**Background**
Housing estates, business parks and depots want regular night rounds without a guard on every path. We are a specialist maker of site-security equipment and sell through dealers, who install and service it. We need an outdoor security patrol robot: a wheeled machine with a turning camera head, a screen, loudspeakers and its own charging dock. We plan 100 a year.

**Goals**
- Patrol for 8 hours on one charge, drawing 205 W on average from a 48 V supply, and recharge within 2.5 hours.
- Travel at 1.5 m/s, climb 15° ramps and cross 50 mm kerbs.
- Turn round on a 1.2 m wide path.
- See people by day and night from at least 850 mm above the ground, all round without a turning limit, and 40° up and down.
- Detect obstacles all round. Stop when touched at any side, or by an emergency button.
- Let a dealer's technician change a wheel or reach the electronics with hand tools.

**Constraints**
- Pass 800 mm gates with at least 60 mm to spare on each side. Height at most 1.3 m.
- Mass at most 130 kg, for the dealers' van lifts.
- Stay on its wheels under a steady 200 N sideways push at the head.
- Live outdoors in rain, dust and sun; IP55.
- Fit the existing dock: two sprung pins, 80 mm apart and 138 mm above the ground, supplying 18 A.
- Factory cost at most €14,000, with at most €50,000 for all tooling.
- We have our own machining, fabrication, electronics and assembly shop. Regional suppliers offer casting, moulding, plastics forming, printing, sheet metal, gear cutting, springs, rubber, coating and wiring looms.

**Design reasoning**

**What the rounds ask of each wheel**

1. **Direct-drive hub motors.** I work with 116 kg, so 1,140 N in all and 285 N a wheel. A 15° ramp needs 1,140 × sin 15° × 0.1 m / 4 = 7.4 N m a wheel. A 50 mm kerb against a 200 mm wheel needs 285 N × 0.087 m = 25 N m. Bought hub motors give 12.5 N m continuously and 30 N m at peak, with no chain or gearbox in the road dirt. Their 191 rpm gives 2 m/s.

2. **A 48 V, 40 Ah lithium iron phosphate battery.** 205 W × 8 h = 1,640 Wh, which is 85% of 1,920 Wh. Refilling 34 Ah at 18 A takes 1.9 hours.

**Turning round on a 1.2 m path**

3. **All four wheels steer.** Skid steering is simpler, but turning on the spot must drag the tyres sideways: 4 × 0.8 × 285 N × 0.281 m = 256 N m. Even on a 580 mm track, about the most the gates allow, each wheel would have to push 221 N of its 228 N grip, or 22 N m. Steered wheels turn to 57° and roll round one circle. The body then sweeps less than 1.05 m.

4. **A worm gear motor for each fork.** Twisting a standing tyre takes about 0.8 × 285 N × 0.0135 m = 3.1 N m. The 1 N m motor gives 1 × 76/19 × 0.95 = 3.8 N m. The worm holds 7 × 4 = 28 N m without a brake, against an estimated 25 N m from a kerb. The crossed roller bearing is rated at 22.3 kN static; a 60 mm drop is estimated at 2.8 kN.

5. **Sliding-pillar suspension.** A trailing arm would carry the wheel out from under its steering axis. Here an axle block slides on two 16 mm rods, 25 mm up and 15 mm down, so the wheel stays centred. The drop puts an estimated 75 N m on each rod: 75,000 / 377 mm³ = 199 MPa at the tapped end. Ball bushes of this size would not bear that moment, so the bushes are plain, with PTFE liners.

**Narrow gates against sideways pushes**

6. **Battery between the axles, its underside 130 mm up.** This keeps the largest single mass low. It goes in from below, because the electronics lie above it. The price is that the robot must be jacked up to change it.

7. **Track of 362 mm.** A steering tyre sweeps to within 9 mm of the bumper beam, so a wider track means a wider body. The model has 652 mm overall, which leaves 74 mm each side at a gate, but too little stability for the 200 N push below: track and body must grow by 24 mm.

8. **Welded steel frame, aluminium torso.** Square tube, 25 × 25 × 2 mm, needs no tooling and carries the steering plates. The torso's walls are 5 mm aluminium, to save mass high up. A 250 N knock at the head gives about 11 N m in each wall beside its window: 11,000 / 279 mm³ = 39 MPa.

**One scanner that sees all round**

9. **The laser scanner sits in a gap between base and torso.** On the roof it would look down on low obstacles from over 1.1 m, and compete with the light bar. Here it looks out at about 0.47 m. The four struts that bridge the gap hide about 10° each.

**A head that turns without end**

10. **Pan on the steering's bearing and gears.** The same bearing, gear wheel and motor serve five axes. Turning the estimated 5.6 kg head up to 60°/s in 0.2 s needs about 0.7 N m; 3.8 N m is there. A slip ring carries power and data. A clutch on the pinion slips at 3 N m, so 12 N m at the head, before a forcing hand can harm the worm.

11. **Only the cameras tilt.** Nodding the whole head would need a second weatherproof joint. Two cameras on a shaft behind fixed windows need about 0.3 kg × 9.81 × 0.03 m = 0.1 N m against 2.9 N m, and swing ±50°. The thermal camera looks through germanium. Three fixed night cameras watch the sides and rear.

**Touch, rain and the dock**

12. **Pressure-sensitive edges surround the skirt.** They and the emergency button act through a safety relay, without the computer. Gear motors lose power at once. The wheels brake, then lose torque after 0.5 s.

13. **Recessed charge contacts.** They lie 8.5 mm behind the safety edge's crest, so a flat wall meets rubber first. An ideal diode keeps them dead away from the dock.

14. **Formed and printed covers.** A steel mould for the 876 mm base shell alone could consume the tooling budget. Large covers are vacuum-formed ABS and complex ones printed nylon. Only the small strut covers, 400 a year, get an injection mould.

15. **Two sealed conduits behind the rear struts.** One takes power, control bus and stop circuit; the other takes the scanner's data and power. Each fork's lead twists in its bearing's open bore.

**Making**
- Frame: sawn tube and bar, laser-cut plate, MIG welded. Bearing and motor seats are bored after welding, so distortion cannot shift the gear mesh.
- Struts: 10 mm steel, laser cut and bent; their slots stop short of the knee's bend.
- Fork crowns and axle blocks: milled 6061. Rod seats, and likewise bush seats, are bored in one set-up to stay parallel.
- Gears: hobbed; wheels in 7075, pinions in C45.
- Torso, trays and hatch frame: laser-cut sheet, bent where needed.
- Base shell, deck, tray cover, pyramid, its ledge and head hood: formed ABS, with leaning walls to leave the tools.
- Neck, head face, head floor, screen bezel and gear cases: sintered PA12, whose wells and lips need no tool.
- Guide rods, foot posts and caps: turned. Corner guards: pressed EPDM. Flat seals: die cut.
- Bought: hub motors, gear motors, bearings, dampers, battery, drives, computer, cameras, scanner, screen and safety parts.

**Assembly and service**
1. Weld and coat the frame; seal in its floor.
2. Fit steering drives, forks and wheels.
3. Fit bumper beams, electronics tray and harnesses.
4. Lower the dressed base shell; add edges, guards and contacts.
5. Fit struts, torso, conduits and pan drive, then torso covers and neck.
6. Build up the head; close face and hood.
7. Jack up the robot and raise the battery on a trolley.
8. Slide in the deck with the scanner.

For service, four panel screws free the deck, which slides out sideways over the base's four boards. One nut and one plug hold each wheel.

**Check against the brief**
- 8 hours at 205 W: met by calculation, with 15% left for ageing. Recharge: 1.9 hours by calculation with the electronics off; final taper to be tested.
- Speed: met, 2 m/s against 1.5. Ramp: met, 7.4 of 12.5 N m.
- 50 mm kerb: torque met, 25 of 30 N m. At full bump the fork's screws are still 60 mm up. Grip to be tested.
- 1.2 m path: met, under 1.05 m. Gates: met, 74 mm each side against 60.
- Height: met, 1,133 of 1,300 mm. Camera height: met, 982 mm against 850.
- View: met, endless pan and ±50° tilt against 40°. How far the cameras show a person by day and by night is to be tested.
- Obstacle detection: **missed**. The struts' shadows are the weak spot. They hide 40° in all, so an ultrasonic sensor in the shell must watch beyond each strut. Its beam, place and leads have to be worked out: the rear shadows fall over the corners, 23° off the shell's nearest flat. Detection all round is then to be tested.
- Stop on touch and by button: **missed** at patrol speed. Both are provided, touch all round the skirt, but the torso and head, at least 40 mm inside it, do not sense touch; stopping distance to be tested. From 1.5 m/s full grip still takes 1.5² / (2 × 0.8 × 9.81) = 0.14 m, against a 12 mm edge: an outdoor safety-rated scanner and wheel drives that safely limit speed, both still to be priced, must slow the robot to a creep before contact ahead, and any other way it may only creep.
- Mass: not yet shown to be within 130 kg. The specification carries 116 kg, which is about what the pieces add up to before wiring; looms, wider body and extra sensors have to be added up, then the robot weighed.
- 200 N push: **missed**. A rigid robot would tip at 1,140 × 0.181 / 1.0 = 206 N; leaning on its springs brings that to about 170 N. Track and body must grow by 24 mm, leaving 62 mm each side at a gate: 1,140 × 0.193 / 1.0 = 220 N rigid. Springs and stops must then be stiffened until leaning costs under 20 N, kerb and drop loads worked out again, and the push tried on the weighed robot, as 200 N is then only just reached.
- IP55: not yet shown. A hose jet could pass the fans' open fleece and the 2 mm gap round the neck's collar; baffles and a running seal have to be designed there, then tested. Sun: the formed covers are painted white, but the heat in the closed base is still to be worked out.
- Dock: contacts match, 80 mm apart at 138 mm; the pins' reach past the safety edge is to be tested.
- Hand-tool service: met for the base's electronics, but replacing the torso's computer means taking the head off first; wheel change under the skirt to be tried. The battery also needs a jack and trolley.
- Cost and tooling: not costed; quotes for pieces, forming tools and moulds must be held against €14,000 and €50,000 before release. Formed and printed covers, sawn tube and the shared steering and pan drive serve them.
- Other weak spots: steering hold has only 12% in hand over the kerb estimate, so that load must be measured and a stronger worm fitted if it exceeds 28 N m. The wheel brakes cannot be released without electricity; with a dead battery, that takes a 24 V hand pack on the rear rescue socket.

**What keeps it from patrolling among people**

The changes against tipping, collisions and blind spots are not yet in the model that follows. All of them hold up its release.

design.py (build123d, millimetres) builds the pieces and their assembly, and ends with product, the parts list, where each made piece names the folder of its shop programs. Its other words: bodies: what moves as one, the first standing still; joins: how the copies of a body hold; joints: a tree, each at 0 in the pose drawn; stops: copies that meet at the end of a range; couples: gears, screws, belts and cables; rolls: how it runs on the floor; springs: their two ends; order: each copy with the way it comes from, and how far; show: about six seconds of the product at work; along: threaded on before the wire is fixed; yearly: how many are made in a year; spec: the ratings, loads, sizes and flows of such a product; drives: what moves each axis; harnesses: wires and cables with their ends, holds and runs, cut to length. Part 1 of 5:

FILE: design.py
"""Outdoor security patrol robot: four steered, sprung hub-motor wheels, a lidar gap, a torso with screen and a panning camera head. The front is -y."""

import math
from collections import defaultdict
from contextlib import contextmanager
from functools import cache

from build123d import *


# ---- Covers
WALL = 3  # every formed and printed cover
DRAFT = 1  # of the formed covers' upright walls
BASE_X, BASE_CORNER_Y, NOSE_X, NOSE_Y = 304, 392, 116, 438  # plan of the base at the bumper line
SKIRT_Z, BUMPER_Z, BROW_Z, BASE_TOP = 106, 122, 330, 356
BASE_CORNER_R, BASE_EDGE_R, BROW_SLOPE = 22, 7, 8.5
CHEEK = math.degrees(math.atan2(NOSE_Y - BASE_CORNER_Y, BASE_X - NOSE_X))  # the facets beside the nose
HATCH, HATCH_R = ((468, 380), (300, 466)), 15  # cross-shaped opening under the deck, over all four boards of the base
HATCH_FRAME, HATCH_FLANGES = (263, 255), ((444, 34), (380, 22))  # half sizes over the flanges; length and depth of those at the sides and ends
DECK, DECK_RIM_H, DECK_TOP = (516, 500, 25), 11, 420
GASKET_T, LIDAR_SEAL_T = 11, 8  # deck frame and pedestal stop their squeeze at a quarter
DECK_FRAME = (452, 444, 4)  # its opening; it lies just inside the gasket
FOAM_SWELL, NECK_GAP, SEAL_D, PLUG_HOLE_D = 1.5, 1, 45, 25  # the other foam seals are half as thick again as their gaps
LIP_GAP, LIP_T, LIP_W = 1.4, 2, 9  # lips under the head's seams
CHIN_LEDGE, SEAL_LEAD = (300, 3, 1.5, 0.8), 0.7  # the face's ledge under the head floor's front edge, and that edge's lead-in
DOME_FOOT, DOME_Z, DOME_SLOPE, DECK_BOSS_R = (212, 232), 408, 16, 78
RIB_ANGLE, RIB_SLOPE, RIB_Z, RIB_EDGE_R, RIB_DRAFT = 37, 7.5, 416, 6, 8
RIB_PLAN = ((17, 30), (46, 234), (23, 280))  # half width and radius at root, shoulder and tip
TRAY_X, TRAY_CORNER_Y, TRAY_NOSE_X, TRAY_Y, TRAY_CORNER_R, TRAY_EDGE_R = 203, 275, 75, 291, 24, 6
TRAY_Z, TRAY_BAND_Z, WAIST_Z, WAIST_TOP, WAIST_STEP, WAIST_SHORTER = 571, 624, 655, 688, 51, 8
WAIST_OPENING, WAIST_SEAT, WAIST_GASKET_T, WAIST_GAP = (222, 380, 20), (288, 426, 16), 10, 7  # the gasket is squeezed by 30%
PYRAMID_FOOT, PYRAMID_HEAD = (171, 241), (116, 140)  # half width, half length
PYRAMID_Z, PYRAMID_BAND_Z, PYRAMID_TOP, PYRAMID_EDGE_R = 675, 687, 874, 10
PYRAMID_LEAN = math.degrees(math.atan2(PYRAMID_FOOT[1] - PYRAMID_HEAD[1], PYRAMID_TOP - PYRAMID_BAND_Z))
PAN_OPENING, PAN_OPENING_Y = (122, 162, 20), 19
NECK, NECK_TOP, NECK_SCREW, COLLAR_D, COLLAR_H = (134, 240, 8), 922, (50, 106), 76, 7
BEZEL, SCREEN, SCREEN_GLASS, SCREEN_Z, VESA = (234, 164, 22), (227, 157, 19), (203, 131), 788, 75
HEAD_Y, HEAD_Z, HEAD_SEAM_Z, HEAD_TOP, HEAD_EDGE_R = 188, 925, 950, 1066, 10
HEAD_SECTION = ((163, HEAD_Z), (180, 944), (163, 1043), (128, HEAD_TOP))  # half width at each height
HEAD_BROW_Z, HEAD_BROW_SLOPE = 1047, 16
FACE_T, FACE_RECESS, FACE_RIM, SEAM = 14, 7, 11, 0.4
EYE_X, EYE_Z, EYE, EYE_R, WINDOW_T, EYE_OPENING = 101, 982, 68, 9, 3, (60, 62, 6)
EYE_LAMP, EYE_LAMP_D = 20, 10  # infrared lamps in the corners of the left window
EYE_SLOT, EYE_SLOT_AT = (5, 24, 1.5), (43, 18)  # shallow slots beside each window
FACE_POCKET, FACE_POCKET_Z, CHIN_NOTCH = (47, 50, 5), 1001, (88, 6)
PORT_Y, PORT_Z, PORT_D = 124, 999, 50  # round windows of the night cameras
BAR, BAR_Y, BAR_Z, BAR_FOOT_X, BAR_BASE_H, BAR_BAND, BAR_STEM = (274, 92, 55), 10, 1078, 113, 6, 20, 21
STEM_SEAL, STEM_GAP = (26, 12, 2.5), 2  # between the stem's shoulder and the roof
LAMP_Z, LAMP_H, LAMP_SIDE, LAMP_END, LAMP_TIP, LENS_T = 278, 24, 96, 138, 20, 2
LAMP_HOLES, LAMP_HOLE_D = (38, 56, 74, 92, 110), 12  # from the corner, behind the lens
EDGE_H, EDGE_OUT, EDGE_LEAD_Y, EDGE_LEAD_Z, EDGE_HOLE = 18, 12, 172, 115, 9
GUARD_LEG, GUARD_TOP, GUARD_OUT, GUARD_T, GUARD_SCREW, GUARD_SCREW_Z = 50, 152, 22, 5, 36, 143
GUARD_SLEEVE, GUARD_WASHER, GUARD_PARTING_Z = (6, 4.2, 10), (9, 4.3, 0.8), 117
NOTICE, NOTICE_Z = (200, 168, 0.5), 244
SONAR_X, SONAR_Z = 16, 597

# ---- Struts and lidar
STRUT_ANGLES = (30, -30, 143, -143)  # from straight ahead
FOOT_R, KNEE_R, SHOULDER_R, STRUT_END_R, STRUT_BOLT_R, STRUT_BOLT_Y = 434, 385, 286, 224, 238, 13
FOOT_Z, KNEE_Z, TRAY_PLATE_Z = 354, 416, 574
STRUT_W, STRUT_T, STRUT_BEND_R, STRUT_SLOT = 48, 10, 12, 22
STRUT_LINE = ((STRUT_END_R, TRAY_PLATE_Z - STRUT_T / 2), (SHOULDER_R, TRAY_PLATE_Z - STRUT_T / 2), (KNEE_R, KNEE_Z),
              (KNEE_R, FOOT_Z + STRUT_T / 2), (FOOT_R + STRUT_W / 2, FOOT_Z + STRUT_T / 2))
COVER_W, COVER_T, COVER_TIP, COVER_WALL = 60, 9, 10, 2.5
COVER_SCREWS, COVER_RIBS, MOULD_DRAFT = ((48, 18), (128, -18)), (38, 88, 138), 1.5
INLAY, INLAY_FROM = (166, 26, 3), 8
POST_D, PAD_D, PAD_H, CAP_D, CAP_H = 30, 45, 28, 52, 12
POST_SEAL = (55, PAD_D - 1, 5)  # under the shell, tight on the post
PEDESTAL_D, PEDESTAL_T, PEDESTAL_SCREW_R, LIDAR_SCREW_R = 144, 6, 61, 34
LIDAR_D, LIDAR_H, LIDAR_BAND = 103, 84, (24, 72)
BASE_GLAND_AT, GLAND_AT, CONDUIT_D = (218, 271), (168, 140), 24.4
GLAND_SEAT_D = 47  # a level seat for each gland and its nut, where the shell's top begins to fall
CLIP_AT, CLIP_SCREW_AT, CLIP_H, CLIP_FOOT = 60, 76, 26, 4  # conduit clip: up the strut from its knee, and off its inner face

# ---- Frame
TUBE, TUBE_WALL = 25, 2
RAIL_X, RAIL_L, CROSS_Y, END_TUBE_Y, END_TUBE_L = 270, 620, 140, 343, 460
PLATE_Z, PLATE_T, BELLY_Z, BELLY_T = 272, 6, 127, 3
PLATE_TOP, BELLY_TOP = PLATE_Z + PLATE_T, BELLY_Z + BELLY_T
FRAME_X, BELLY_BAR_T, BELLY_SCREW_X, KEYHOLE_X, KEYHOLE = 287, 10, 70, 210, (13, 14)  # keyhole: eye and travel
BELLY_X, BELLY_NOTCH = 255, (228, 112)  # notched corners: all through its slide the plate stays 15 clear of the posts' feet, the jacking points
AXLE_PLATE = ((62, 153), (62, 196), (FRAME_X, 196), (FRAME_X, 378), (200, 400), (150, 361))  # half outline
PILLARS, PILLAR_H = ((230, 210), (175, 212)), 72  # carry the hatch frame, under the deck screws and the shell screws
BATTERY, BATTERY_CLAMP_W, BATTERY_SCREW = (440, 225, 132), 90, (242, 28)
BATTERY_SOCKET, BATTERY_STOP, BATTERY_STOP_X = (-45, -BATTERY[1] / 2 - 10, 60), (12, 5.3, 10), 140  # the socket faces the open well between the front wheels
BATTERY_PAD, BATTERY_PAD_GAP = (25, BATTERY_CLAMP_W, 3), 2  # under each clamp's lip, squeezed by a third
CLAMP_LIP_X, CLAMP_LIP_Z = BATTERY[0] / 2 - 30, BELLY_TOP + BATTERY[2] + BATTERY_PAD_GAP
BATTERY_CLAMP_LINE = ((BELLY_X, BELLY_TOP + 1), (BATTERY[0] / 2 + 1.5, BELLY_TOP + 1), (BATTERY[0] / 2 + 1.5, CLAMP_LIP_Z + 1), (CLAMP_LIP_X, CLAMP_LIP_Z + 1))
THIN = 2  # thin bent sheet, and its bend radius in steel
BAY_X, BAY_Y, BAY_Z, BAY_SCREW_X = 240, 123, 280, 185
BAY_LINE = ((-152, PLATE_TOP + TUBE + 1), (-BAY_Y, PLATE_TOP + TUBE + 1), (-BAY_Y, BAY_Z - 1), (BAY_Y, BAY_Z - 1), (BAY_Y, PLATE_TOP + TUBE + 1),
        (152, PLATE_TOP + TUBE + 1))
DECK_SCREW_L, TIE_MOUNT_H, LAMP_MODULE = 25, 5, (92, 16, 5)

# ---- Floor that shuts the room of the base electrics against the road
SPLASH_Z, SPLASH_FROM, SPLASH_WINDOW = PLATE_Z - THIN, 110, (532, 138, 6)
FLOOR_Z, FLOOR_Y, FLOOR_INSET, SKIRT_SEAL_FOOT = SPLASH_Z - THIN, 127, 13, (7, 5)
SPLASH_SCREWS = [(s * x, y) for s in (-1, 1) for x, y in ((82, 204), (246, 204), (180, 372))]
FLOOR_SCREWS = [(x, s * 119) for s in (-1, 1) for x in (-215, -50, 50, 215)]
ENTRY_D, ENTRY_SQUEEZE, POWER_LEAD_D, EDGE_LEAD_D = 20, 0.8, 9, 5  # the holes pass the plugs; split grommets close round the leads
NOSE_ENTRY, BATTERY_ENTRY, EDGE_ENTRY, DRAIN_AT = (-72, 392), (-248, -80), (249, -90), (270, 40)

# ---- Bumper beams behind the skirt, and the charge contacts on the rear one
BEAM_Z, BEAM_H, BEAM_T, BEAM_BEND, BEAM_PAD, BEAM_SCREW_Y = 132, 50, 8, 12, (80, 26, 8), 30
BEAM_INSET, BEAM_SCREW_Z = BASE_X - RAIL_X - TUBE / 2 - BEAM_PAD[2] - BEAM_T, BELLY_TOP + BEAM_PAD[1] / 2
STAY_D, STAY_Z, STAY_L = 20, BELLY_TOP + BELLY_BAR_T / 2, NOSE_Y - BEAM_INSET - BEAM_T - CROSS_Y - TUBE / 2
CONTACT_X, CONTACT_Z, CONTACT_BLOCK, CONTACT_SCREW_X, CONTACT_FOOT_D = 40, 138, (154, 30, 3), 65, 15
CONTACT_D, CONTACT_FLATS, CONTACT_H, CONTACT_SUNK, CONTACT_SLEEVE, CONTACT_WASHER = 24, 20, 2, 1.5, (20, 15), (20, 5.3, 1.5)
KEY_SWITCH_AT, RESCUE_SOCKET_AT = (0, 305), (55, 305)
CONTACT_SHANK = CONTACT_BLOCK[2] - CONTACT_SUNK + CONTACT_SLEEVE[1] + 0.4  # stands out of the plastic, so that washer and lug are clamped on copper

# ---- Wheel modules: origin under the steering axis, the fork at -x
TRACK, WHEELBASE, WHEEL_R, TYRE_W, RIM_R = 362, 562, 100, 54, 76
MAGNET_R, STATOR_R, STACK, HUB_BEARING = 71, 66, 30, (25, 47, 12)
AXLE_D, AXLE_BORE, AXLE_END, KEY, KEY_L, KEYSEAT_DEPTH, KEYWAY_DEPTH = 20, 8, 85, 6, 25, 3.5, 2.8
HUB_SOCKET, HUB_PLUG, HUB_PLUG_OUTLET, HUB_PLUG_LEAN = (17, 9), (21, 26), (15, 17, 24), 50  # the socket passes nut and block; outlet: diameter, place, length
FORK_X, ROD_Y, ROD_D, ROD_Z, ROD_SEAT = -54, 40, 16, 93, 12  # the screws in the rods' ends clear the ground by 85
BUMP, BUMP_SQUEEZE, REBOUND = 25, 5, 15  # the last of the bump travel goes into the rubber stops
ROD_WASHER, REBOUND_WASHER = (28, 9, 3), (28, ROD_D + 0.4, 3)
BLOCK_T, BLOCK_W, BLOCK_H, BLOCK_Z, LOBE_W, LOBE_Z = 38, 118, 73, ROD_Z + REBOUND_WASHER[2] + REBOUND, 40, 84
BUSH_D, BUSH_L, BUSH_LINER_L, BLOCK_TOP = 28, 70, 20, BLOCK_Z + BLOCK_H
CROWN_Z, CROWN_T, CABLE_GROOVE, DAMPER_SCREW_Z = 230, 19, (10, 12), 4.5
CROWN_PLAN = ((FORK_X - BLOCK_T / 2, BLOCK_W / 2), (-40, BLOCK_W / 2), (34, 24))  # half outline
BUMP_STOP = (35, ROD_D, CROWN_Z - BLOCK_TOP - BUMP + BUMP_SQUEEZE)  # two stops and the spring take a 60 mm drop, 14 J, with the tyre 3 mm clear of the crown
SPRING_Z, SPRING_D, SPRING_WIRE, SPRING_COILS, SPRING_FREE = 122, 30, 4, 10.5, 124.5
ROD_L, SPRING_L = CROWN_Z + ROD_SEAT - ROD_Z, CROWN_Z - SPRING_Z
STEER_RANGE, STEER_STOP, HUB_LEAD_D = 95, (12, 6.4, 35), 7.5

# ---- Slewing drive of the four forks and the head
RING_BORE, RING_D, RING_B, RING_PITCH, RING_ROLLER = 35, 95, 15, 66, 6  # crossed roller bearing
RING_INNER_R, RING_OUTER_R, RING_SINK, RING_CLEAR_D = 22.5, 41.5, 4.4, 72
RING_RECESS, MOTOR_PILOT = 2, 13  # both H7 and bored in one set-up: they set the mesh
MODULE, GEAR_TEETH, PINION_TEETH, TILT_TEETH, BACKLASH = 1.5, 76, 19, 57, 0.1
GEAR_W, GEAR_WEB, GEAR_SEAT, GEAR_SEAT_D, GEAR_CUP_D, GEAR_BORE, SPIGOT_H = 12, 4, 5, 58, 98, 30, 2
GEAR_Z = PLATE_Z + RING_RECESS - RING_B - GEAR_SEAT
GEAR_NECK_D, GEAR_NECK = 90, GEAR_Z - CROWN_Z - CROWN_T
CASE_D, CASE_PINION_D, CASE_WALL, CASE_GAP, CASE_EAR, CASE_SCREW_R, FELT = 120, 49, 2, 1.5, (15, 3), 68, (104, 92, 2)
PINION_GAP, PINION_HUB, PINION_L, HUB_D = 0.5, 8, 17.5, 20
CLUTCH_RING, CLUTCH_PRESS, CLUTCH_L, CIRCLIP_GROOVE = (14, 12, 8), 0.06, 20.5, (11.5, 1.1)  # groove to DIN 471
MESH = MODULE * (GEAR_TEETH + PINION_TEETH) / 2
GEARBOX, GEARBOX_END, MOTOR_D, MOTOR_L = (58, 40, 33), 18, 31.5, 62
MOTOR_HOLES = [(x, y) for x in (-35, 13) for y in (-15, 15)]
MOTOR_TAIL = (GEARBOX_END - GEARBOX[0] - MOTOR_L, 0, -GEARBOX[2] / 2)
SHAFT_D, SHAFT_OUT, SHAFT_FLAT, MOTOR_THREAD = 8, 24, 3, 6
BORE_FLAT = SHAFT_FLAT + 0.01  # of the pinions' D-shaped bores: a kerb's 6.25 N m presses its 17.5 mm with 160 MPa
PAN_MESH_ANGLE = 13 * 360 / GEAR_TEETH  # the pan pinion faces the thirteenth tooth
PAN_PINION = (MESH * math.cos(math.radians(PAN_MESH_ANGLE)), MESH * math.sin(math.radians(PAN_MESH_ANGLE)))

# ---- Torso
TRAY_PLATE_T, TRAY_PLATE_GAP, TRAY_SEAL_W = 6, 7.5, 6  # the tray cover squeezes the seal on the plate's edge by a quarter
TORSO_Z = TRAY_PLATE_Z + TRAY_PLATE_T
PAN_Z, PAN_T = PYRAMID_TOP - WALL, 8  # top and thickness of the pan plate
PAN_PLATE, PAN_SCREW, SLIP_SCREW_X, SLIP_FLANGE_R = (196, 232, 12), (83, 85), 57, 17.5
LIGHT, LIGHT_BEND = 3, 4  # bent aluminium sheet, and its bend radius
SIDE_X, SIDE_FOOT_Y, SIDE_HEAD_Y, SIDE_SCREW = 100, 148, 105, (117, 120)
SIDE_T, SIDE_BEND = 5, 6  # 40 MPa under a knock of 250 N at the head; a steady side push there lifts two wheels from 170 N
SIDE_LINE = ((126, TORSO_Z + SIDE_T / 2), (SIDE_X, TORSO_Z + SIDE_T / 2), (SIDE_X, PAN_Z - PAN_T - SIDE_T / 2), (74, PAN_Z - PAN_T - SIDE_T / 2))
SHELF_X = SIDE_X - (SIDE_T + LIGHT) / 2
SHELF_Z, SHELF_Y, SHELF_SCREW, SHELF_HOLE, SHELF_HOLE_D = 720, 100, (75, 699), (72, -12), 24
SHELF_LINE = ((-SHELF_X, 690), (-SHELF_X, SHELF_Z - LIGHT / 2), (SHELF_X, SHELF_Z - LIGHT / 2), (SHELF_X, 690))
WAIST_PILLAR, WAIST_PILLAR_H = (124, 160), 105
SPEAKER_AT, SPEAKER_W, SPEAKER_PITCH, FAN_AT, FAN_W, FAN_H, FAN_PITCH = (162, -45), 66, 53, (162, 45), 60, 25, 50
MAT, MAT_T = (54, 54, 2), 3  # keeps dust and spray out of each fan's grille
DROP_AT, AIR_AT, MIC_AT, ANTENNA_AT = (-168, -120), (168, -120), (60, -235), (70, 236)
DOOR, DOOR_Z, DOOR_LEDGE, DOOR_FRAME_T, DOOR_GASKET_T = (190, 130, 18), 775, 15, 4, 1.2  # in the pyramid's back; the gasket is squeezed by a sixth
STOP_AT, HELP_AT = (0, 22), (-56, -5)  # on the door
DROP_AIM, DROP_HEADING = 58, 12  # from plumb and from ahead: the beam passes between the struts and meets the ground 550 before the nose

# ---- Head works
HEAD_PLATE, HEAD_PLATE_Z, HEAD_PLATE_T = (310, 336, 12), 932, 4
WORKS_Z = HEAD_PLATE_Z + HEAD_PLATE_T
PAN_RING_Z, HOME_AT = PAN_Z - RING_RECESS, (0, -60)
PAN_HUB_D, PAN_HUB_Z = 60, PAN_RING_Z + RING_B + GEAR_SEAT + GEAR_NECK
FLOOR_SCREW, HOOD_SCREW, FACE_SCREW = (120, 88), (146, 60), (143, -156)
# The tilt axis runs through both lenses, 18 behind the panes: at either end of the range a beam of 12 mm still clears the frame.
TILT_Y, TILT_RANGE, TILT_MESH, SECTOR_TEETH = -167, 50, MODULE * (TILT_TEETH + PINION_TEETH) / 2, 16
SECTOR_HOLES = [(-25, -12), (-25, 12)]  # it is screwed down by these for milling
STAND_X, STAND_T, STAND_NOSE, STAND_TAIL, STAND_TOP, STAND_SCREW_Y = 65, 8, 10.5, 100, 30, (15, 75)
BALL_BEARING, BEARING_FLANGE, BALL_RACE_D, BEARING_PRESS = (8, 16, 5), (18, 1), 10.6, 0.01  # F688
TILT_SHAFT_D, TILT_SHAFT_L, TILT_SHOULDER_X, FLAT_W, TILT_PIN, PIN_PRESS = 10, 170, STAND_X - BEARING_FLANGE[1], 6, (4, 20), 0.02
CAMERA, CAMERA_BACK, CAMERA_LENS, CAMERA_SCREWS, ARM_W, ARM_T = 30, 2, (18, 14), ((12, 0), (24, 0)), 18, 8

# ---- Boards and cased units: size, and the place of their middle
BOARD_T, BOARD_LIFT, BOARD_MARGIN = 1.6, 10, 5
NODE_BOARD, MOTION_BOARD, POWER_BOARD = (110, 80), (140, 120), (110, 156)
BASE_NODE_Y, MOTION_AT, POWER_AT, TORSO_NODE_AT, HEAD_NODE_AT = 194, (162, 52), (-148, -35), (0, -50), (88, -8)
HEADERS = {  # on the boards: x, y, angle, plug
    "Node board": {"J1": (-10, -31, 0, "Micro-Fit 2x3"), "J10": (10, -31, 0, "Micro-Fit 2x3"),  # bus in and out
                   "J2": (32, -31, 0, "JST XH 6"), "J3": (-32, -31, 0, "JST XH 6"),  # gear motors
                   "J4": (36, 31, 0, "JST XH 2"), "J5": (-36, 31, 0, "JST XH 2"),  # switched outputs
                   "J6": (22, 31, 0, "JST XH 3"), "J7": (-22, 31, 0, "JST XH 3"), "J8": (8, 31, 0, "JST XH 3"), "J9": (-8, 31, 0, "JST XH 3")},  # sensors
    "Motion board": {"J1": (13, -51, 0, "XT60"), "J2": (40, 50, 0, "JST VH 2"),  # 24 V in, computer
                     "J3": (-60, -22, 90, "Micro-Fit 2x3"), "J4": (-50, 50, 0, "Micro-Fit 2x3"), "J5": (22, 50, 0, "Micro-Fit 2x3"),  # front, rear and torso nodes
                     "J6": (2, 51, 0, "JST XH 4"), "J7": (-42, -51, 0, "JST XH 9"),  # stop button; contactor coil and power board
                     "J8": (-62, 2, 90, "JST XH 6"), "J9": (-62, 25, 90, "JST XH 6"), "J10": (-15, 51, 0, "JST XH 3"),  # wheel drives, computer's CAN
                     "J12": (-31, 51, 0, "JST XH 3"), "J13": (42, -51, 0, "JST XH 8"), "J14": (58, 30, 0, "XT30")},  # key switch, safety relay, rescue socket
    "Power board": {"J1": (-42, -45, 0, "XT60"), "J2": (0, 39, 180, "XT60"),  # battery, contactor
                    "J3": (40, 3, 180, "XT60"), "J4": (40, 29, 180, "XT60"),  # wheel drives
                    "J5": (42, -33, 180, "XT30"), "J6": (38, -59, 180, "XT60"), "J7": (24, -28, 0, "JST VH 2"),  # converter, charge contacts, key switch
                    "J8": (-49, -22, 90, "JST XH 2"), "J9": (30.75, 71, 0, "JST XH 7")}}  # the battery's CAN, motion board
LUG_OUT, LUG_T = 6, 3  # mounting lugs at both ends of a cased unit
DRIVE, DRIVE_Y = (140, 97, 32), 64
CONVERTER, CONVERTER_AT = (90, 80, 36), (142, -62)
SAFETY, SAFETY_AT = (76, 36, 34), (221, -64)
COUPLER, COUPLER_AT = (36, 20, 18), (50, 374)  # y and height under the deck, near the edge that leaves the base last
CONTACTOR, CONTACTOR_AT = (54, 44, 40), (-148, 92)
COMPUTER, COMPUTER_AT = (160, 150, 62), (0, 0)
ROUTER, ROUTER_AT = (110, 70, 28), (0, 45)
SERVER, SERVER_AT = (130, 70, 26), (0, 90)
SOCKET_H, STUD_X, RING_LUG_T = 2, 14, 0.8
MOUTH = 3  # of a bought unit's socket only the mouth is drawn
SOCKETS = {  # in the lids: x, y, width, depth, plug
    "Wheel drive": {"right phases": (54, 8, 13, 7, "MR30"), "left phases": (-54, 8, 13, 7, "MR30"), "power": (0, 0, 17, 9, "XT60"),
                    "right feedback": (32, 12, 17, 8, "Micro-Fit 2x5"), "left feedback": (-32, 12, 17, 8, "Micro-Fit 2x5"), "bus": (0, -28, 18, 7, "JST XH 6")},
    "Safety relay": {"edges": (-22, 0, 14, 8, "Micro-Fit 2x4"), "loop": (14, 0, 23, 7, "JST XH 8")},
    "Converter": {"in": (-25, -22, 12, 7, "XT30"), "out": (25, -22, 17, 9, "XT60")},
    "Computer": {"power": (25, -10, 12, 7, "XT30"), "can": (55, -15, 11, 7, "JST XH 3"), "lidar": (-55, 20, 15, 14, "RJ45"),
     "router": (-20, 55, 15, 14, "RJ45"),
                 "head": (-25, -30, 13, 7, "JST XH 4"), "screen": (0, -58, 13, 8, "USB-C"), "right": (60, -40, 8, 7, "JST XH 2"),
                  "left": (-60, -40, 8, 7, "JST XH 2"),
                 "mic": (35, -58, 7, 6, "JST PH 2"), "help": (30, 58, 7, 6, "JST PH 2")},
    "Router": {"lan": (-20, 18, 15, 14, "RJ45"), "right": (42, 20, 9, 9, "SMA"), "left": (-42, 20, 9, 9, "SMA")},
    "Video server": {"power": (30, -22, 8, 7, "JST XH 2"), "lan": (0, -22, 13, 7, "JST XH 4"), "thermal": (52, -10, 15, 6, "JST PH 6"),
     "front": (-52, -10, 11, 6, "JST PH 4"),
                     "right": (40, 18, 11, 6, "JST PH 4"), "left": (-40, 18, 11, 6, "JST PH 4"), "rear": (-18, 0, 11, 6, "JST PH 4")}}
PANEL_UNITS = {  # head diameter and height, thread, length behind the panel's front, lens, socket in the tail
    "Ultrasonic sensor": (15, 1.5, 12, 22, 0, (8.4, 5)), "Night camera": (PORT_D, 2, 22, 26, 18, (10.4, 5)),
    "Drop sensor": (28, 3, 22, 24), "Air sensor": (28, 3, 22, 24, 20), "Microphone": (16, 2, 12, 16, 6), "Key switch": (30, 9, 22, 35, 18),
    "Help button": (25, 2, 22, 28, 17, (8, 6.4)), "Stop button": (30, 11, 22, 40, 0, (13, 6.4)), "Conduit gland": (34, 18, 32, 14),
    "Home sensor": (15, 1.5, 12, 18), "Rescue socket": (28, 6, 22, 26, 16), "Base gland": (34, 40, 32, 14)}

# ---- Standard parts
CLEAR = {3: 3.4, 4: 4.5, 5: 5.5, 6: 6.6, 8: 9}  # ISO 273 medium
PITCH = {3: 0.5, 4: 0.7, 5: 0.8, 6: 1, 8: 1.25}
CAP, BUTTON, SUNK = "ISO4762", "ISO7380", "ISO10642"
SCREW_NAMES = {CAP: "Cap screw", BUTTON: "Button screw", SUNK: "Countersunk screw"}
HEADS = {CAP: {3: (5.5, 3, 2.5), 4: (7, 4, 3), 5: (8.5, 5, 4), 6: (10, 6, 5), 8: (13, 8, 6)},  # diameter, height, key
         BUTTON: {3: (5.7, 1.65, 2), 4: (7.6, 2.2, 2.5), 5: (9.5, 2.75, 3), 6: (10.5, 3.3, 4), 8: (14, 4.4, 5)},
         SUNK: {5: (11.2, 3.1, 3), 6: (13.44, 3.72, 4), 8: (17.92, 4.96, 5)}}
NUTS = {4: (7, 3.2), 5: (8, 4.7), 12: (17, 4), 20: (30, 10), 22: (27, 5), 32: (38, 6)}  # across flats, height
CLINCH = {3: (4.2, 6.3, 1.5), 4: (5.4, 7.9, 2), 5: (6.4, 8.7, 2)}  # self-clinching nuts: hole, body, height
RIVET_NUT, RIVET_HEAD_D = (6, 4, 10), 7  # countersunk, M4; its bulge is not drawn
FINE = {12: 1, 17: 1, 20: 1.5, 22: 1.5, 32: 1.5}
COVER_HOLE, COVER_WASHER = 7, (18, 6.4, 1.6)  # for M6 in a formed cover
PANEL_PLAY = 0.3  # a panel hole over its barrel
SET_SCREW_L, SPRING_WASHER, MAGNET = 6, (9.2, 5.1, 1.2), (10, 3)
POST_THREAD, ROD_THREAD, CONTACT_THREAD, STAND_THREAD, STAY_THREAD = (8, 20), (8, 15), (5, 10), (4, 10), (5, 14)  # blind: size and length

UP, DOWN = (0, 0, 1), (0, 0, -1)
ON_FLOOR = (Align.CENTER, Align.CENTER, Align.MIN)
HANGING = (Align.CENTER, Align.CENTER, Align.MAX)
CUT = Mode.SUBTRACT


# ---------------------------------------------------------------- Patterns and sketches

def four(x, y):
    return [(x, -y), (-x, -y), (x, y), (-x, y)]


def both(x, y):
    return [(x, y), (-x, y)]


def around(radius, count, start=0):
    return [(radius * math.cos(a), radius * math.sin(a)) for a in (math.radians(start + 360 * k / count) for k in range(count))]


def shifted(points, at, angle=0):
    return [tuple(Vector(*p).rotate(Axis.Z, angle) + Vector(*at))[:2] for p in points]


def ring_holes(radius):
    return around(radius, 8, 22.5)


def board_holes(size):
    return four(size[0] / 2 - BOARD_MARGIN, size[1] / 2 - BOARD_MARGIN)


def lug_holes(size):
    return four(size[0] / 2 + LUG_OUT, size[1] / 2 - 8) if size[1] > 50 else both(size[0] / 2 + LUG_OUT, 0)


def strut_points(radius, y=0):
    return [shifted([(radius, y)], (0, 0), angle - 90)[0] for angle in STRUT_ANGLES]


def outline(points, plane=Plane.XZ):
    """A closed polygon, facing along its plane's normal."""
    points = list(points)
    area = sum(a[0] * b[1] - a[1] * b[0] for a, b in zip(points, points[1:] + points[:1]))
    with BuildSketch(plane) as sketch:
        Polygon(*(points if area > 0 else points[::-1]), align=None)
    return sketch.sketch


def discs(points, d, plane=0):
    """Circles on a plane, or at a height."""
    with BuildSketch(plane if isinstance(plane, Plane) else Plane.XY.offset(plane)) as sketch:
        with Locations(*points):
            Circle(d / 2)
    return sketch.sketch


def disc(d, plane=0):
    return discs([(0, 0)], d, plane)


def pads(points, width, length, radius, plane=0):
    """Rounded rectangles on a plane, or at a height."""
    with BuildSketch(plane if isinstance(plane, Plane) else Plane.XY.offset(plane)) as sketch:
        with Locations(*points):
            RectangleRounded(width, length, radius)
    return sketch.sketch


def pad(width, length, radius, plane=0):
    return pads([(0, 0)], width, length, radius, plane)


def hexagon(flats, z=0):
    with BuildSketch(Plane.XY.offset(z)) as sketch:
        RegularPolygon(flats / 2, 6, major_radius=False)
    return sketch.sketch


def tapped_depth(d, length):
    """Of the core hole, to the drill's point."""
    return length + 3.5 * PITCH[d] + 0.3 * d


def blind_thread(d, length):
    """A tapped hole from z = 0 upward, with its core hole."""
    core, tip = round(d - PITCH[d] + 0.001, 1) / 2, tapped_depth(d, length)
    with BuildPart() as hole:
        revolve(outline([(0, 0), (d / 2, 0), (d / 2, length), (core, length), (core, tip - 0.6 * core), (0, tip)]))
    return hole.part


def bent_section(line, thickness, radius):
    """The section of a bent sheet in XZ, from its middle line and inner bend radius."""
    points = [Vector(*p) for p in line]
    ways = [(b - a).normalized() for a, b in zip(points, points[1:])]
    lefts = [Vector(-w.Y, w.X) for w in ways]
    mitres = [lefts[0], *((a + b) / (1 + a.dot(b)) for a, b in zip(lefts, lefts[1:])), lefts[-1]]
    sides = {s: [p + m * s * thickness / 2 for p, m in zip(points, mitres)] for s in (-1, 1)}
    with BuildSketch(Plane.XZ) as sketch:
        Polygon(*sides[-1], *sides[1][::-1], align=None)
        for k, (a, b) in enumerate(zip(ways, ways[1:]), 1):
            for s in (-1, 1):
                fillet(sketch.vertices().sort_by_distance(sides[s][k])[0], radius + thickness * (a.cross(b).Z * s < 0))
    return sketch.sketch


def involute_wheel(teeth, z=0):
    """Spur gear outline of 20 degrees, with a tooth on +x."""
    pitch_r, pressure = MODULE * teeth / 2, math.radians(20)
    base_r, root_r, tip_r = pitch_r * math.cos(pressure), pitch_r - 1.25 * MODULE, pitch_r + MODULE
    start_r = max(base_r, root_r)
    radii = [start_r + (tip_r - start_r) * k / 4 for k in range(5)]

    def flank(tooth, side, r):
        roll = math.acos(min(base_r / r, 1))
        half = (math.pi * MODULE / 2 - BACKLASH) / (2 * pitch_r) + math.tan(pressure) - pressure - math.tan(roll) + roll
        angle = 2 * math.pi * tooth / teeth + side * half
        return r * math.cos(angle), r * math.sin(angle)

    with BuildSketch(Plane.XY.offset(z)) as sketch:
        with BuildLine():
            for k in range(teeth):
                for side in (-1, 1):
                    for span in ((radii[:3], radii[2:]) if base_r > root_r else (radii[::2],)):
                        ThreePointArc(*(flank(k, side, r) for r in span))
                    if base_r > root_r:
                        Line(flank(k, side, root_r), flank(k, side, base_r))
                RadiusArc(flank(k, -1, tip_r), flank(k, 1, tip_r), -tip_r)
                RadiusArc(flank(k, 1, root_r), flank(k + 1, -1, root_r), -root_r)
        make_face()
    return sketch.sketch


def facet(origin, heading, rise):
    """A plane whose normal points to a compass heading (0 is +x) and rises by an angle; its y runs uphill."""
    turn = Rot(0, 0, heading + 90) * Rot(90 - rise, 0, 0)
    return Plane(Pos(*origin) * turn)


def uphill(plane, along, z):
    """The same plane, with its origin moved sideways and to the height z."""
    return Plane(plane.origin + plane.x_dir * along + plane.y_dir * ((z - plane.origin.Z) / plane.y_dir.Z), plane.x_dir, plane.z_dir)


def flank_face(sx, sy, along, z):
    """On the base's side, measured from the corner (sx, sy)."""
    return uphill(facet((sx * BASE_X, sy * BASE_CORNER_Y, BUMPER_Z), 90 - 90 * sx, DRAFT), -sx * sy * along, z)


def cheek_face(sx, sy, along, z):
    """On the facet between the corner (sx, sy) and the nose."""
    return uphill(facet((sx * BASE_X, sy * BASE_CORNER_Y, BUMPER_Z), sy * (90 - sx * CHEEK), DRAFT), sx * sy * along, z)


def nose_face(sy, x, z):
    return uphill(facet((x, sy * NOSE_Y, BUMPER_Z), 90 * sy, DRAFT), 0, z)


def brow_face(sx, sy):
    """One of the three facets that fall toward each end of the base, before its edges are rounded."""
    back = BASE_EDGE_R + lean_in(BROW_Z - BUMPER_Z)
    crease = NOSE_X - back * math.tan(math.radians(CHEEK / 2))
    return facet((sx * crease, sy * (NOSE_Y - back), BROW_Z), sy * (90 - sx * CHEEK), 90 - BROW_SLOPE)


def beam_face(face):
    """The upright face of the bumper beam behind a place on the skirt."""
    out = Vector(face.z_dir.X, face.z_dir.Y).normalized()
    return Plane(face.origin - out * (BEAM_INSET - lean_in(face.origin.Z - BUMPER_Z)), face.x_dir, out)


def guard_seats(sx, sy):
    return [face(sx, sy, GUARD_SCREW, GUARD_SCREW_Z) for face in (flank_face, cheek_face)]


def edge_exits(s):
    """Where the leads of an end edge and a side edge pass the skirt."""
    return [nose_face(s, 0, EDGE_LEAD_Z), flank_face(s, s, BASE_CORNER_Y - EDGE_LEAD_Y, EDGE_LEAD_Z)]


def base_plan(out, z, radius):
    """The base's outline at the bumper line, grown by out."""
    half = [(NOSE_X, -NOSE_Y), (BASE_X, -BASE_CORNER_Y), (BASE_X, BASE_CORNER_Y), (NOSE_X, NOSE_Y)]
    with BuildSketch(Plane.XY.offset(z)) as plan:
        Polygon(*half, *[(-x, -y) for x, y in half], align=None)
        offset(amount=out, kind=Kind.INTERSECTION)
        fillet([v for v in plan.vertices() if abs(v.X) > 2 * NOSE_X], radius)
    return plan.sketch


def tray_face(x, z):
    return uphill(facet((x, -TRAY_Y, TRAY_Z), -90, DRAFT), 0, z)


def pyramid_face(sy, x, z):
    return uphill(facet((x, sy * PYRAMID_FOOT[1], PYRAMID_BAND_Z), 90 * sy, PYRAMID_LEAN), 0, z)


def head_back():
    return facet((0, HEAD_Y, HEAD_Z), 90, 3)


def port_faces():
    """Seats of the night cameras in the hood: both sides, and the back"""
    (x0, z0), (x1, z1) = HEAD_SECTION[1:3]
    lean = math.degrees(math.atan2(x0 - x1, z1 - z0))
    return [uphill(facet((s * x0, PORT_Y, z0), 90 - 90 * s, lean), 0, PORT_Z) for s in (1, -1)] + [uphill(head_back(), 0, PORT_Z)]


def strut_face():
    """The outer face of a strut's leaning leg; x runs up it from the knee."""
    way = Vector(SHOULDER_R - KNEE_R, 0, STRUT_LINE[1][1] - KNEE_Z).normalized()
    return Plane((KNEE_R, 0, KNEE_Z), way, (way.Z, 0, -way.X)).offset(STRUT_T / 2)


def lean_in(rise):
    return rise * math.tan(math.radians(DRAFT))


# ---------------------------------------------------------------- Formed covers
# Each body is a faceted core grown by its edge radius, or is drawn full size and filleted. With inset = WALL it is the inside. Both run on below the trim line, as the forming tools do.

@cache
def base_body(inset=0):
    low = SKIRT_Z - 12
    half = [(NOSE_X, -NOSE_Y), (BASE_X, -BASE_CORNER_Y), (BASE_X, BASE_CORNER_Y), (NOSE_X, NOSE_Y)]
    with BuildPart() as body:
        with BuildSketch(Plane.XY.offset(low)):
            Polygon(*half, *[(-x, -y) for x, y in half], align=None)
            offset(amount=-BASE_EDGE_R - lean_in(low - BUMPER_Z), kind=Kind.INTERSECTION)
        extrude(amount=BASE_TOP - BASE_EDGE_R - low, taper=DRAFT)
        fillet([e for e in body.edges() if abs(e.center().X) > 2 * NOSE_X and abs((e % 0).Z) > 0.9], BASE_CORNER_R - BASE_EDGE_R)
        for sy in (-1, 1):
            for sx in (-1, 0, 1):
                split(bisect_by=brow_face(sx, sy), keep=Keep.BOTTOM)
        offset(amount=BASE_EDGE_R - inset, kind=Kind.ARC)
        with Locations(*[(x, y, BASE_TOP - inset) for x, y in both(*BASE_GLAND_AT)]):
            Cone(GLAND_SEAT_D / 2 - inset / 4 + 15, GLAND_SEAT_D / 2 - inset / 4, 8, align=HANGING)
    return body.part


def base_drilled_holes():
    """Plane and diameter of each hole that is drilled in the jig."""
    holes = [(nose_face(1, *at), 22 + PANEL_PLAY) for at in (KEY_SWITCH_AT, RESCUE_SOCKET_AT)]
    holes += [(Plane((x, y, BASE_TOP)), COVER_HOLE) for at in PILLARS for x, y in four(*at)]
    for sx, sy in four(1, 1):
        holes += [(cheek_face(sx, sy, along, LAMP_Z), LAMP_HOLE_D) for along in LAMP_HOLES]
        holes += [(seat, GUARD_SLEEVE[0] + 3) for seat in guard_seats(sx, sy)]  # room for the shell to grow in the sun
    for s in (-1, 1):
        holes += [(plane, EDGE_HOLE) for plane in edge_exits(s)]
        holes += [(nose_face(1, s * CONTACT_X, CONTACT_Z), CONTACT_SLEEVE[0] + 2), (nose_face(1, s * CONTACT_SCREW_X, CONTACT_Z), CONTACT_FOOT_D + 2)]
    return holes


def hatch_plan(z=0):
    with BuildSketch(Plane.XY.offset(z)) as plan:
        for size in HATCH:
            Rectangle(*size)
        fillet(plan.vertices(), HATCH_R)
    return plan.sketch


def base_top_holes():
    return [(p, PAD_D + 2) for p in strut_points(FOOT_R)] + [(p, 32 + PANEL_PLAY) for p in both(*BASE_GLAND_AT)]


def make_base_shell():
    with BuildPart() as shell:
        add(base_body())
        add(base_body(WALL), mode=CUT)
        split(bisect_by=Plane.XY.offset(SKIRT_Z))
        extrude(hatch_plan(BASE_TOP), -2 * WALL, mode=CUT)
        for at, d in base_top_holes():
            extrude(discs([at], d, BASE_TOP), BROW_Z - BASE_TOP, mode=CUT)
        for plane, d in base_drilled_holes():
            extrude(disc(d, plane), 2 * WALL, both=True, mode=CUT)
    return shell.part


def hatch_frame_top():
    """The flat of the hatch frame, as far as its bends."""
    x, y = (half - LIGHT - LIGHT_BEND for half in HATCH_FRAME)
    with BuildSketch() as top:
        RectangleRounded(2 * x, 2 * y, 20)
        with Locations(*four(x, HATCH_FLANGES[0][0] / 2 + LIGHT), *four(HATCH_FLANGES[1][0] / 2 + LIGHT, y)):  # bend reliefs
            Circle(LIGHT, mode=CUT)
        with Locations(*four(*PILLARS[0]), *four(*PILLARS[1])):
            Circle(COVER_HOLE / 2, mode=CUT)
        add(hatch_plan(), mode=CUT)
    return top.sketch


def make_hatch_frame():
    """Backs the shell's top under the deck's seal, from pillar to pillar"""
    with BuildPart() as frame:
        extrude(hatch_frame_top(), LIGHT)
        for k in range(4):
            half, (length, depth) = HATCH_FRAME[k % 2], HATCH_FLANGES[k % 2]
            line = ((half - 4 * LIGHT, LIGHT / 2), (half - LIGHT / 2, LIGHT / 2), (half - LIGHT / 2, LIGHT - depth))
            extrude(Rot(0, 0, 90 * k) * bent_section(line, LIGHT, LIGHT_BEND), length / 2, both=True)
    return frame.part


PEDESTAL_SCREWS, LIDAR_SCREWS = around(PEDESTAL_SCREW_R, 3, -30), around(LIDAR_SCREW_R, 3, 30)


def deck_rib(inset):
    with BuildPart() as rib:
        with BuildSketch(Plane.XY.offset(BASE_TOP)) as plan:
            Polygon(*RIB_PLAN, *[(-x, y) for x, y in RIB_PLAN[::-1]], align=None)
            fillet(plan.vertices(), 2 * RIB_EDGE_R)
            offset(amount=RIB_EDGE_R - inset)
        extrude(amount=DECK_TOP + 5 - BASE_TOP, taper=RIB_DRAFT)
        split(bisect_by=facet((0, DECK_BOSS_R, RIB_Z), 90, 90 - RIB_SLOPE).offset(-inset), keep=Keep.BOTTOM)
        fillet(rib.faces().sort_by(Axis.Z)[-1].edges(), RIB_EDGE_R - inset)
        split(bisect_by=Plane.XZ.offset(-0.75 * DECK_BOSS_R), keep=Keep.BOTTOM)
    return rib.part


def dome_face(k):
    x, y = around(1, 4)[k]
    return facet((x * DOME_FOOT[0], y * DOME_FOOT[1], BASE_TOP + DECK_RIM_H), 90 * k, 90 - DOME_SLOPE)


def deck_dome(inset):
    with BuildPart() as dome:
        with Locations((0, 0, BASE_TOP + DECK_RIM_H - inset - 1)):
            Box(*DECK[:2], DOME_Z - BASE_TOP - DECK_RIM_H + 1, align=ON_FLOOR)
        for k in range(4):
            split(bisect_by=dome_face(k).offset(-inset), keep=Keep.BOTTOM)
    return dome.part


@cache
def deck_body(inset=0):
    low = BASE_TOP - 12
    with BuildPart() as body:
        extrude(pad(DECK[0] - 2 * inset, DECK[1] - 2 * inset, DECK[2] - inset, low), BASE_TOP + DECK_RIM_H - inset - low, taper=3)
        fillet(body.edges().group_by(Axis.Z)[-1], RIB_EDGE_R - inset)
        add(deck_dome(inset))
        revolve(outline([(0, BASE_TOP), (DECK_BOSS_R + 4 - inset, BASE_TOP), (DECK_BOSS_R - inset, DECK_TOP - inset), (0, DECK_TOP - inset)]))
        fillet(body.edges().group_by(Axis.Z)[-1], RIB_EDGE_R - inset)
        with Locations(*[Rot(0, 0, a) for a in (RIB_ANGLE, -RIB_ANGLE, 180 + RIB_ANGLE, 180 - RIB_ANGLE)]):
            add(deck_rib(inset))
    return body.part


def make_deck():
    with BuildPart() as deck:
        add(deck_body())
        add(deck_body(WALL), mode=CUT)
        split(bisect_by=Plane.XY.offset(BASE_TOP + SEAM))  # it stands on its frame, over the pillars
        extrude(disc(PLUG_HOLE_D, DECK_TOP), -2 * WALL, mode=CUT)
        extrude(discs(PEDESTAL_SCREWS + LIDAR_SCREWS, CLEAR[4], DECK_TOP), -2 * WALL, mode=CUT)
        extrude(discs(four(*PILLARS[0]), COVER_HOLE, BASE_TOP), DECK_RIM_H, mode=CUT)
    return deck.part


def make_deck_frame():
    """Bonded under the deck's rim, which it keeps from bowing between the four screws"""
    screws, thickness = four(*PILLARS[0]), DECK_RIM_H - WALL
    with BuildPart() as frame:
        add(flat_frame(inset_outline(GASKETS["deck"][1], 1), DECK_FRAME, thickness))
        extrude(pads(screws, 20, 32, 6), thickness)
        extrude(discs(screws, COVER_HOLE + 1), thickness, mode=CUT)
    return frame.part


def tray_plan(back, radius, z, shorter=0):
    half = [(TRAY_NOSE_X, shorter - TRAY_Y), (TRAY_X, shorter - TRAY_CORNER_Y), (TRAY_X, TRAY_CORNER_Y - shorter), (TRAY_NOSE_X, TRAY_Y - shorter)]
    with BuildSketch(Plane.XY.offset(z)) as plan:
        Polygon(*half, *[(-x, -y) for x, y in half], align=None)
        offset(amount=-back, kind=Kind.INTERSECTION)
        fillet(plan.vertices(), radius)
    return plan.sketch


@cache
def tray_body(inset=0):
    slope = math.atan2(WAIST_Z - TRAY_BAND_Z, WAIST_STEP)
    drop = inset * math.tan(math.pi / 4 - slope / 2)  # of the inner creases
    with BuildPart() as body:
        rows = ((TRAY_Z - 12, 0, TRAY_CORNER_R), (TRAY_BAND_Z - drop, 0, TRAY_CORNER_R), (WAIST_Z - drop, 1, 16), (WAIST_TOP - inset, 1, 16))
        loft([tray_plan(inset + waist * WAIST_STEP + lean_in(z - TRAY_Z), radius - inset, z, waist * WAIST_SHORTER) for z, waist, radius in rows], ruled=True)
        for z, radius in ((TRAY_BAND_Z - drop, TRAY_EDGE_R - inset), (WAIST_Z - drop, WALL + inset), (WAIST_TOP - inset, TRAY_EDGE_R - inset)):
            fillet(body.edges().filter_by_position(Axis.Z, z - 0.01, z + 0.01), radius)
    return body.part


def make_tray_cover():
    with BuildPart() as cover:
        add(tray_body())
        add(tray_body(WALL), mode=CUT)
        split(bisect_by=Plane.XY.offset(TRAY_Z))
        extrude(pad(*WAIST_OPENING, WAIST_TOP), -2 * WALL, mode=CUT)
        extrude(discs(four(*WAIST_PILLAR), COVER_HOLE, WAIST_TOP), -2 * WALL, mode=CUT)
        extrude(discs(both(SONAR_X, 0), 12 + PANEL_PLAY, tray_face(0, SONAR_Z)), 2 * WALL, both=True, mode=CUT)
    return cover.part


@cache
def pyramid_body(inset=0, top=PYRAMID_TOP):
    low = PYRAMID_Z - 12
    with BuildPart() as body:
        with Locations((0, 0, low)):
            Box(2 * PYRAMID_FOOT[0], 2 * PYRAMID_FOOT[1], top - PYRAMID_EDGE_R - low, align=ON_FLOOR)
        for k, (x, y) in enumerate(around(1, 4)):
            lean = math.degrees(math.atan2(PYRAMID_FOOT[k % 2] - PYRAMID_HEAD[k % 2], PYRAMID_TOP - PYRAMID_BAND_Z))
            for rise in (3, lean):
                split(bisect_by=facet((x * PYRAMID_FOOT[0], y * PYRAMID_FOOT[1], PYRAMID_BAND_Z), 90 * k, rise).offset(-PYRAMID_EDGE_R), keep=Keep.BOTTOM)
        offset(amount=PYRAMID_EDGE_R - inset, kind=Kind.ARC)
    return body.part


def pyramid_side_holes():
    screen = pyramid_face(-1, 0, SCREEN_Z)
    mounts = [(Plane(screen.location * Pos(*p)), CLEAR[4]) for p in four(VESA / 2, VESA / 2)]  # VESA 75
    return [(screen, PLUG_HOLE_D), *mounts]


def make_pyramid():
    with BuildPart() as shell:
        add(pyramid_body())
        add(pyramid_body(WALL), mode=CUT)
        split(bisect_by=Plane.XY.offset(PYRAMID_Z))
        extrude(pads([(0, PAN_OPENING_Y)], *PAN_OPENING, PYRAMID_TOP), -2 * WALL, mode=CUT)
        extrude(discs(four(*NECK_SCREW), CLEAR[4], PYRAMID_TOP), -2 * WALL, mode=CUT)
        extrude(pad(*DOOR, pyramid_face(1, 0, DOOR_Z)), 2 * WALL, both=True, mode=CUT)
        for plane, d in pyramid_side_holes():
            extrude(disc(d, plane), 2 * WALL, both=True, mode=CUT)
    return shell.part

LEDGE_Z, LEDGE_TOP = PYRAMID_Z + 1, WAIST_TOP + WAIST_GAP + WALL


def ledge_body(inset=0):
    return pyramid_body(WALL + inset, LEDGE_TOP + WALL)


def make_pyramid_ledge():
    """Bonded into the pyramid's foot, which it stiffens; it roofs the slot round the waist and presses the waist's gasket"""
    with BuildPart() as ledge:
        add(ledge_body())
        add(ledge_body(WALL), mode=CUT)
        split(bisect_by=Plane.XY.offset(LEDGE_Z))
        extrude(pad(*GASKETS["waist"][1], LEDGE_TOP), -2 * WALL, mode=CUT)
    return ledge.part


# ---------------------------------------------------------------- Printed covers

def head_section(inset):
    with BuildSketch(Plane.XZ) as sketch:
        Polygon(*HEAD_SECTION, *[(-x, z) for x, z in HEAD_SECTION[::-1]], align=None)
        offset(amount=-inset, kind=Kind.INTERSECTION)
    return sketch.sketch


@cache
def head_body(inset=0):
    with BuildPart() as body:
        extrude(head_section(HEAD_EDGE_R), HEAD_Y - HEAD_EDGE_R, both=True)
        for sy in (-1, 1):
            split(bisect_by=facet((0, sy * HEAD_Y, HEAD_BROW_Z), 90 * sy, 90 - HEAD_BROW_SLOPE).offset(-HEAD_EDGE_R), keep=Keep.BOTTOM)
        split(bisect_by=head_back().offset(-HEAD_EDGE_R), keep=Keep.BOTTOM)
        offset(amount=HEAD_EDGE_R - inset, kind=Kind.ARC)
    return body.part


@cache
def head_skin():
    """The head's shell behind the face."""
    with BuildPart() as skin:
        add(head_body())
        add(head_body(WALL), mode=CUT)
        split(bisect_by=Plane.XZ.offset(HEAD_Y - FACE_T - SEAM), keep=Keep.BOTTOM)
    return skin.part


def head_band(outer, inner, y0, y1, z0, z1):
    """A band of the head's shape between two insets."""
    with BuildPart() as band:
        add(head_body(outer))
        add(head_body(inner), mode=CUT)
        extrude(outline([(y0, z0), (y1, z0), (y1, z1), (y0, z1)], Plane.YZ), 2 * HEAD_Y, both=True, mode=Mode.INTERSECT)
    return band.part


LIP, TAPE = (WALL + LIP_GAP, WALL + LIP_GAP + LIP_T), (WALL + LIP_GAP - 2, WALL + LIP_GAP)  # insets; the hood squeezes 2 mm tape by 30%
FACE_SEAM_Y, LIP_TOP = FACE_T + SEAM - HEAD_Y, HEAD_SEAM_Z + LIP_W
LIP_END = FACE_SEAM_Y + LIP_W  # the face's seal is a closed ring; the floor's seal butts on it here


def chin_ledge(play=0):
    """Holds the floor up against the face's seal; with play at its tip and ends, it is the rebate in the floor."""
    width, reach, root_t, tip_t = CHIN_LEDGE
    root_y = FACE_T - HEAD_Y
    tip_y = root_y + reach + play
    wedge = [(root_y, HEAD_Z), (tip_y, HEAD_Z), (tip_y, HEAD_Z + tip_t), (root_y, HEAD_Z + root_t)]
    with BuildPart() as ledge:
        extrude(outline(wedge, Plane.YZ), width / 2 + play, both=True)
    return ledge.part


def make_floor_seal():
    return head_band(*TAPE, LIP_END, HEAD_Y, HEAD_SEAM_Z + 1, LIP_TOP)


def make_face_seal():
    return head_band(*TAPE, FACE_SEAM_Y + 1, LIP_END, HEAD_Z, HEAD_TOP)


def make_head_floor():
    with BuildPart() as floor:
        add(head_skin())
        chamfer(floor.faces().sort_by(Axis.Y)[0].inner_wires()[0].edges(), SEAL_LEAD)
        split(bisect_by=Plane.XY.offset(HEAD_SEAM_Z), keep=Keep.BOTTOM)
        add(chin_ledge(SEAM), mode=CUT)
        add(head_band(WALL - 1, LIP[1], LIP_END, HEAD_Y, HEAD_SEAM_Z - 8, HEAD_SEAM_Z))
        add(head_band(*LIP, LIP_END, HEAD_Y, HEAD_SEAM_Z, LIP_TOP))
        screws = four(*FLOOR_SCREW) + four(*HOOD_SCREW)
        extrude(discs(screws, 14, HEAD_Z + WALL), HEAD_PLATE_Z - HEAD_Z - WALL)
        extrude(discs(screws, CLEAR[4], HEAD_Z), HEAD_PLATE_Z - HEAD_Z, mode=CUT)
        extrude(disc(COLLAR_D + 4, HEAD_Z), WALL, mode=CUT)
    return floor.part


def hood_holes():
    roof = [((x, BAR_Y), CLEAR[5]) for x in (-BAR_FOOT_X, BAR_FOOT_X)] + [((0, BAR_Y), 12 + 2 * PANEL_PLAY)]
    return [(plane, 22.5) for plane in port_faces()] + [(Plane((*at, HEAD_TOP)), d) for at, d in roof]


def make_head_hood():
    with BuildPart() as hood:
        add(head_skin())
        split(bisect_by=Plane.XY.offset(HEAD_SEAM_Z + SEAM))
        for plane, d in hood_holes():
            extrude(disc(d, plane), 2 * WALL, both=True, mode=CUT)
    return hood.part


def make_hood_bracket():  # bonded to the hood's side wall
    screw = [(HOOD_SCREW[0], 0)]
    with BuildPart() as bracket:
        extrude(pads([(HOOD_SCREW[0] + 14, 0)], 44, 16, 3, LIP_TOP + 2), 8)
        extrude(pads([(HOOD_SCREW[0] + 29, 0)], 18, 40, 1, LIP_TOP + 2), 30)
        add(head_body(WALL), mode=Mode.INTERSECT)
        extrude(discs(screw, 14, WORKS_Z), LIP_TOP + 2 - WORKS_Z)
        extrude(discs(screw, 5, WORKS_Z), 10, mode=CUT)  # for an M4 insert
    return bracket.part


def make_head_face():
    front = Plane.XZ.offset(HEAD_Y)
    recess, back = front.offset(-FACE_RECESS), front.offset(-FACE_T)
    eyes = both(EYE_X, EYE_Z)
    with BuildPart() as face:
        add(head_body())
        split(bisect_by=back)
        with BuildSketch(front, mode=Mode.PRIVATE) as field:
            Polygon(*HEAD_SECTION, *[(-x, z) for x, z in HEAD_SECTION[::-1]], align=None)
            offset(amount=-FACE_RIM, kind=Kind.INTERSECTION)
            Rectangle(4 * HEAD_Y, 2 * (HEAD_BROW_Z - FACE_RIM), mode=Mode.INTERSECT)
            fillet(field.vertices(), 8)
        extrude(field.sketch, -FACE_RECESS, dir=front.z_dir, mode=CUT)
        extrude(Pos(0, FACE_RECESS + WALL, 0) * field.sketch, -FACE_T, dir=front.z_dir, mode=CUT)
        extrude(pads(eyes, EYE + 10, EYE + 8, EYE_R + 4, recess), FACE_RECESS - 1)  # rims of the windows
        extrude(pads(eyes, EYE + 0.6, EYE + 0.6, EYE_R, front), -WINDOW_T, mode=CUT)
        extrude(pads(eyes, *EYE_OPENING, front), -FACE_T, mode=CUT)
        extrude(pads([p for eye in eyes for p in shifted(both(*EYE_SLOT_AT), eye)], *EYE_SLOT[:2], 2, recess), -EYE_SLOT[2], mode=CUT)
        width, height, depth = FACE_POCKET
        extrude(pads([(0, FACE_POCKET_Z)], width + 5, height + 5, 6, recess), -depth - 2)
        extrude(pads([(0, FACE_POCKET_Z)], width, height, 4, recess), -depth, mode=CUT)
        extrude(pads([(0, HEAD_Z)], CHIN_NOTCH[0], 2 * CHIN_NOTCH[1], 5, front), 2 - FACE_T, mode=CUT)
        with Locations(*[(x, FACE_RECESS + 1 - HEAD_Y, WORKS_Z) for x, _ in both(*FACE_SCREW)]):  # lugs on the head plate
            Box(16, HEAD_Y + FACE_SCREW[1], 6, align=(Align.CENTER, Align.MIN, Align.MIN))
        extrude(discs(both(*FACE_SCREW), CLEAR[4], WORKS_Z), 6, mode=CUT)
        add(head_band(*LIP, FACE_SEAM_Y - 2, LIP_END - SEAM, HEAD_Z, HEAD_TOP))
        add(chin_ledge())
    return face.part


def make_thermal_window():
    with BuildPart() as window:
        extrude(pad(EYE, EYE, EYE_R), WINDOW_T)
    return window.part


def make_window():
    """The lamps' black barrels pass through the pane, so that none of their light enters it."""
    with BuildPart() as window:
        add(make_thermal_window())
        extrude(discs(four(EYE_LAMP, EYE_LAMP), EYE_LAMP_D + 0.2), WINDOW_T, mode=CUT)
    return window.part


def make_neck():
    width, length, radius = NECK
    height = NECK_TOP - PYRAMID_TOP
    with BuildPart() as neck:
        extrude(pad(*NECK), height)
        fillet(neck.edges().group_by(Axis.Z)[-1], 2)
        extrude(pad(width - 2 * WALL, length - 2 * WALL, radius - WALL), height - WALL, mode=CUT)
        split(bisect_by=Plane.XY.offset(NECK_GAP))
        extrude(discs(four(*NECK_SCREW), 15), height - WALL)  # screw wells; they stop the gasket's squeeze
        with Locations(*[(x, y, height) for x, y in four(*NECK_SCREW)]):
            CounterBoreHole(CLEAR[4] / 2, 4.5, height - 7)
        extrude(disc(COLLAR_D, height), COLLAR_H)  # rain collar, inside the head's floor
        Hole(PAN_HUB_D / 2 + 2)
    return neck.part


def make_screen_bezel():
    with BuildPart() as bezel:
        extrude(pad(*BEZEL[:2], 7), BEZEL[2])
        chamfer(bezel.edges().group_by(Axis.Z)[-1], 0.8)
        extrude(pad(SCREEN[0] + 0.8, SCREEN[1] + 0.8, 4, WALL), BEZEL[2], mode=CUT)
        extrude(discs(four(VESA / 2, VESA / 2), CLEAR[4]), WALL, mode=CUT)  # VESA 75
        Hole(SEAL_D / 2 + 1)
    return bezel.part


def make_bar_foot():
    with BuildPart() as foot:
        loft([pad(22, 74, 8), pad(16, 64, 6, BAR_Z - HEAD_TOP)])
        Hole(CLEAR[5] / 2)
    return foot.part
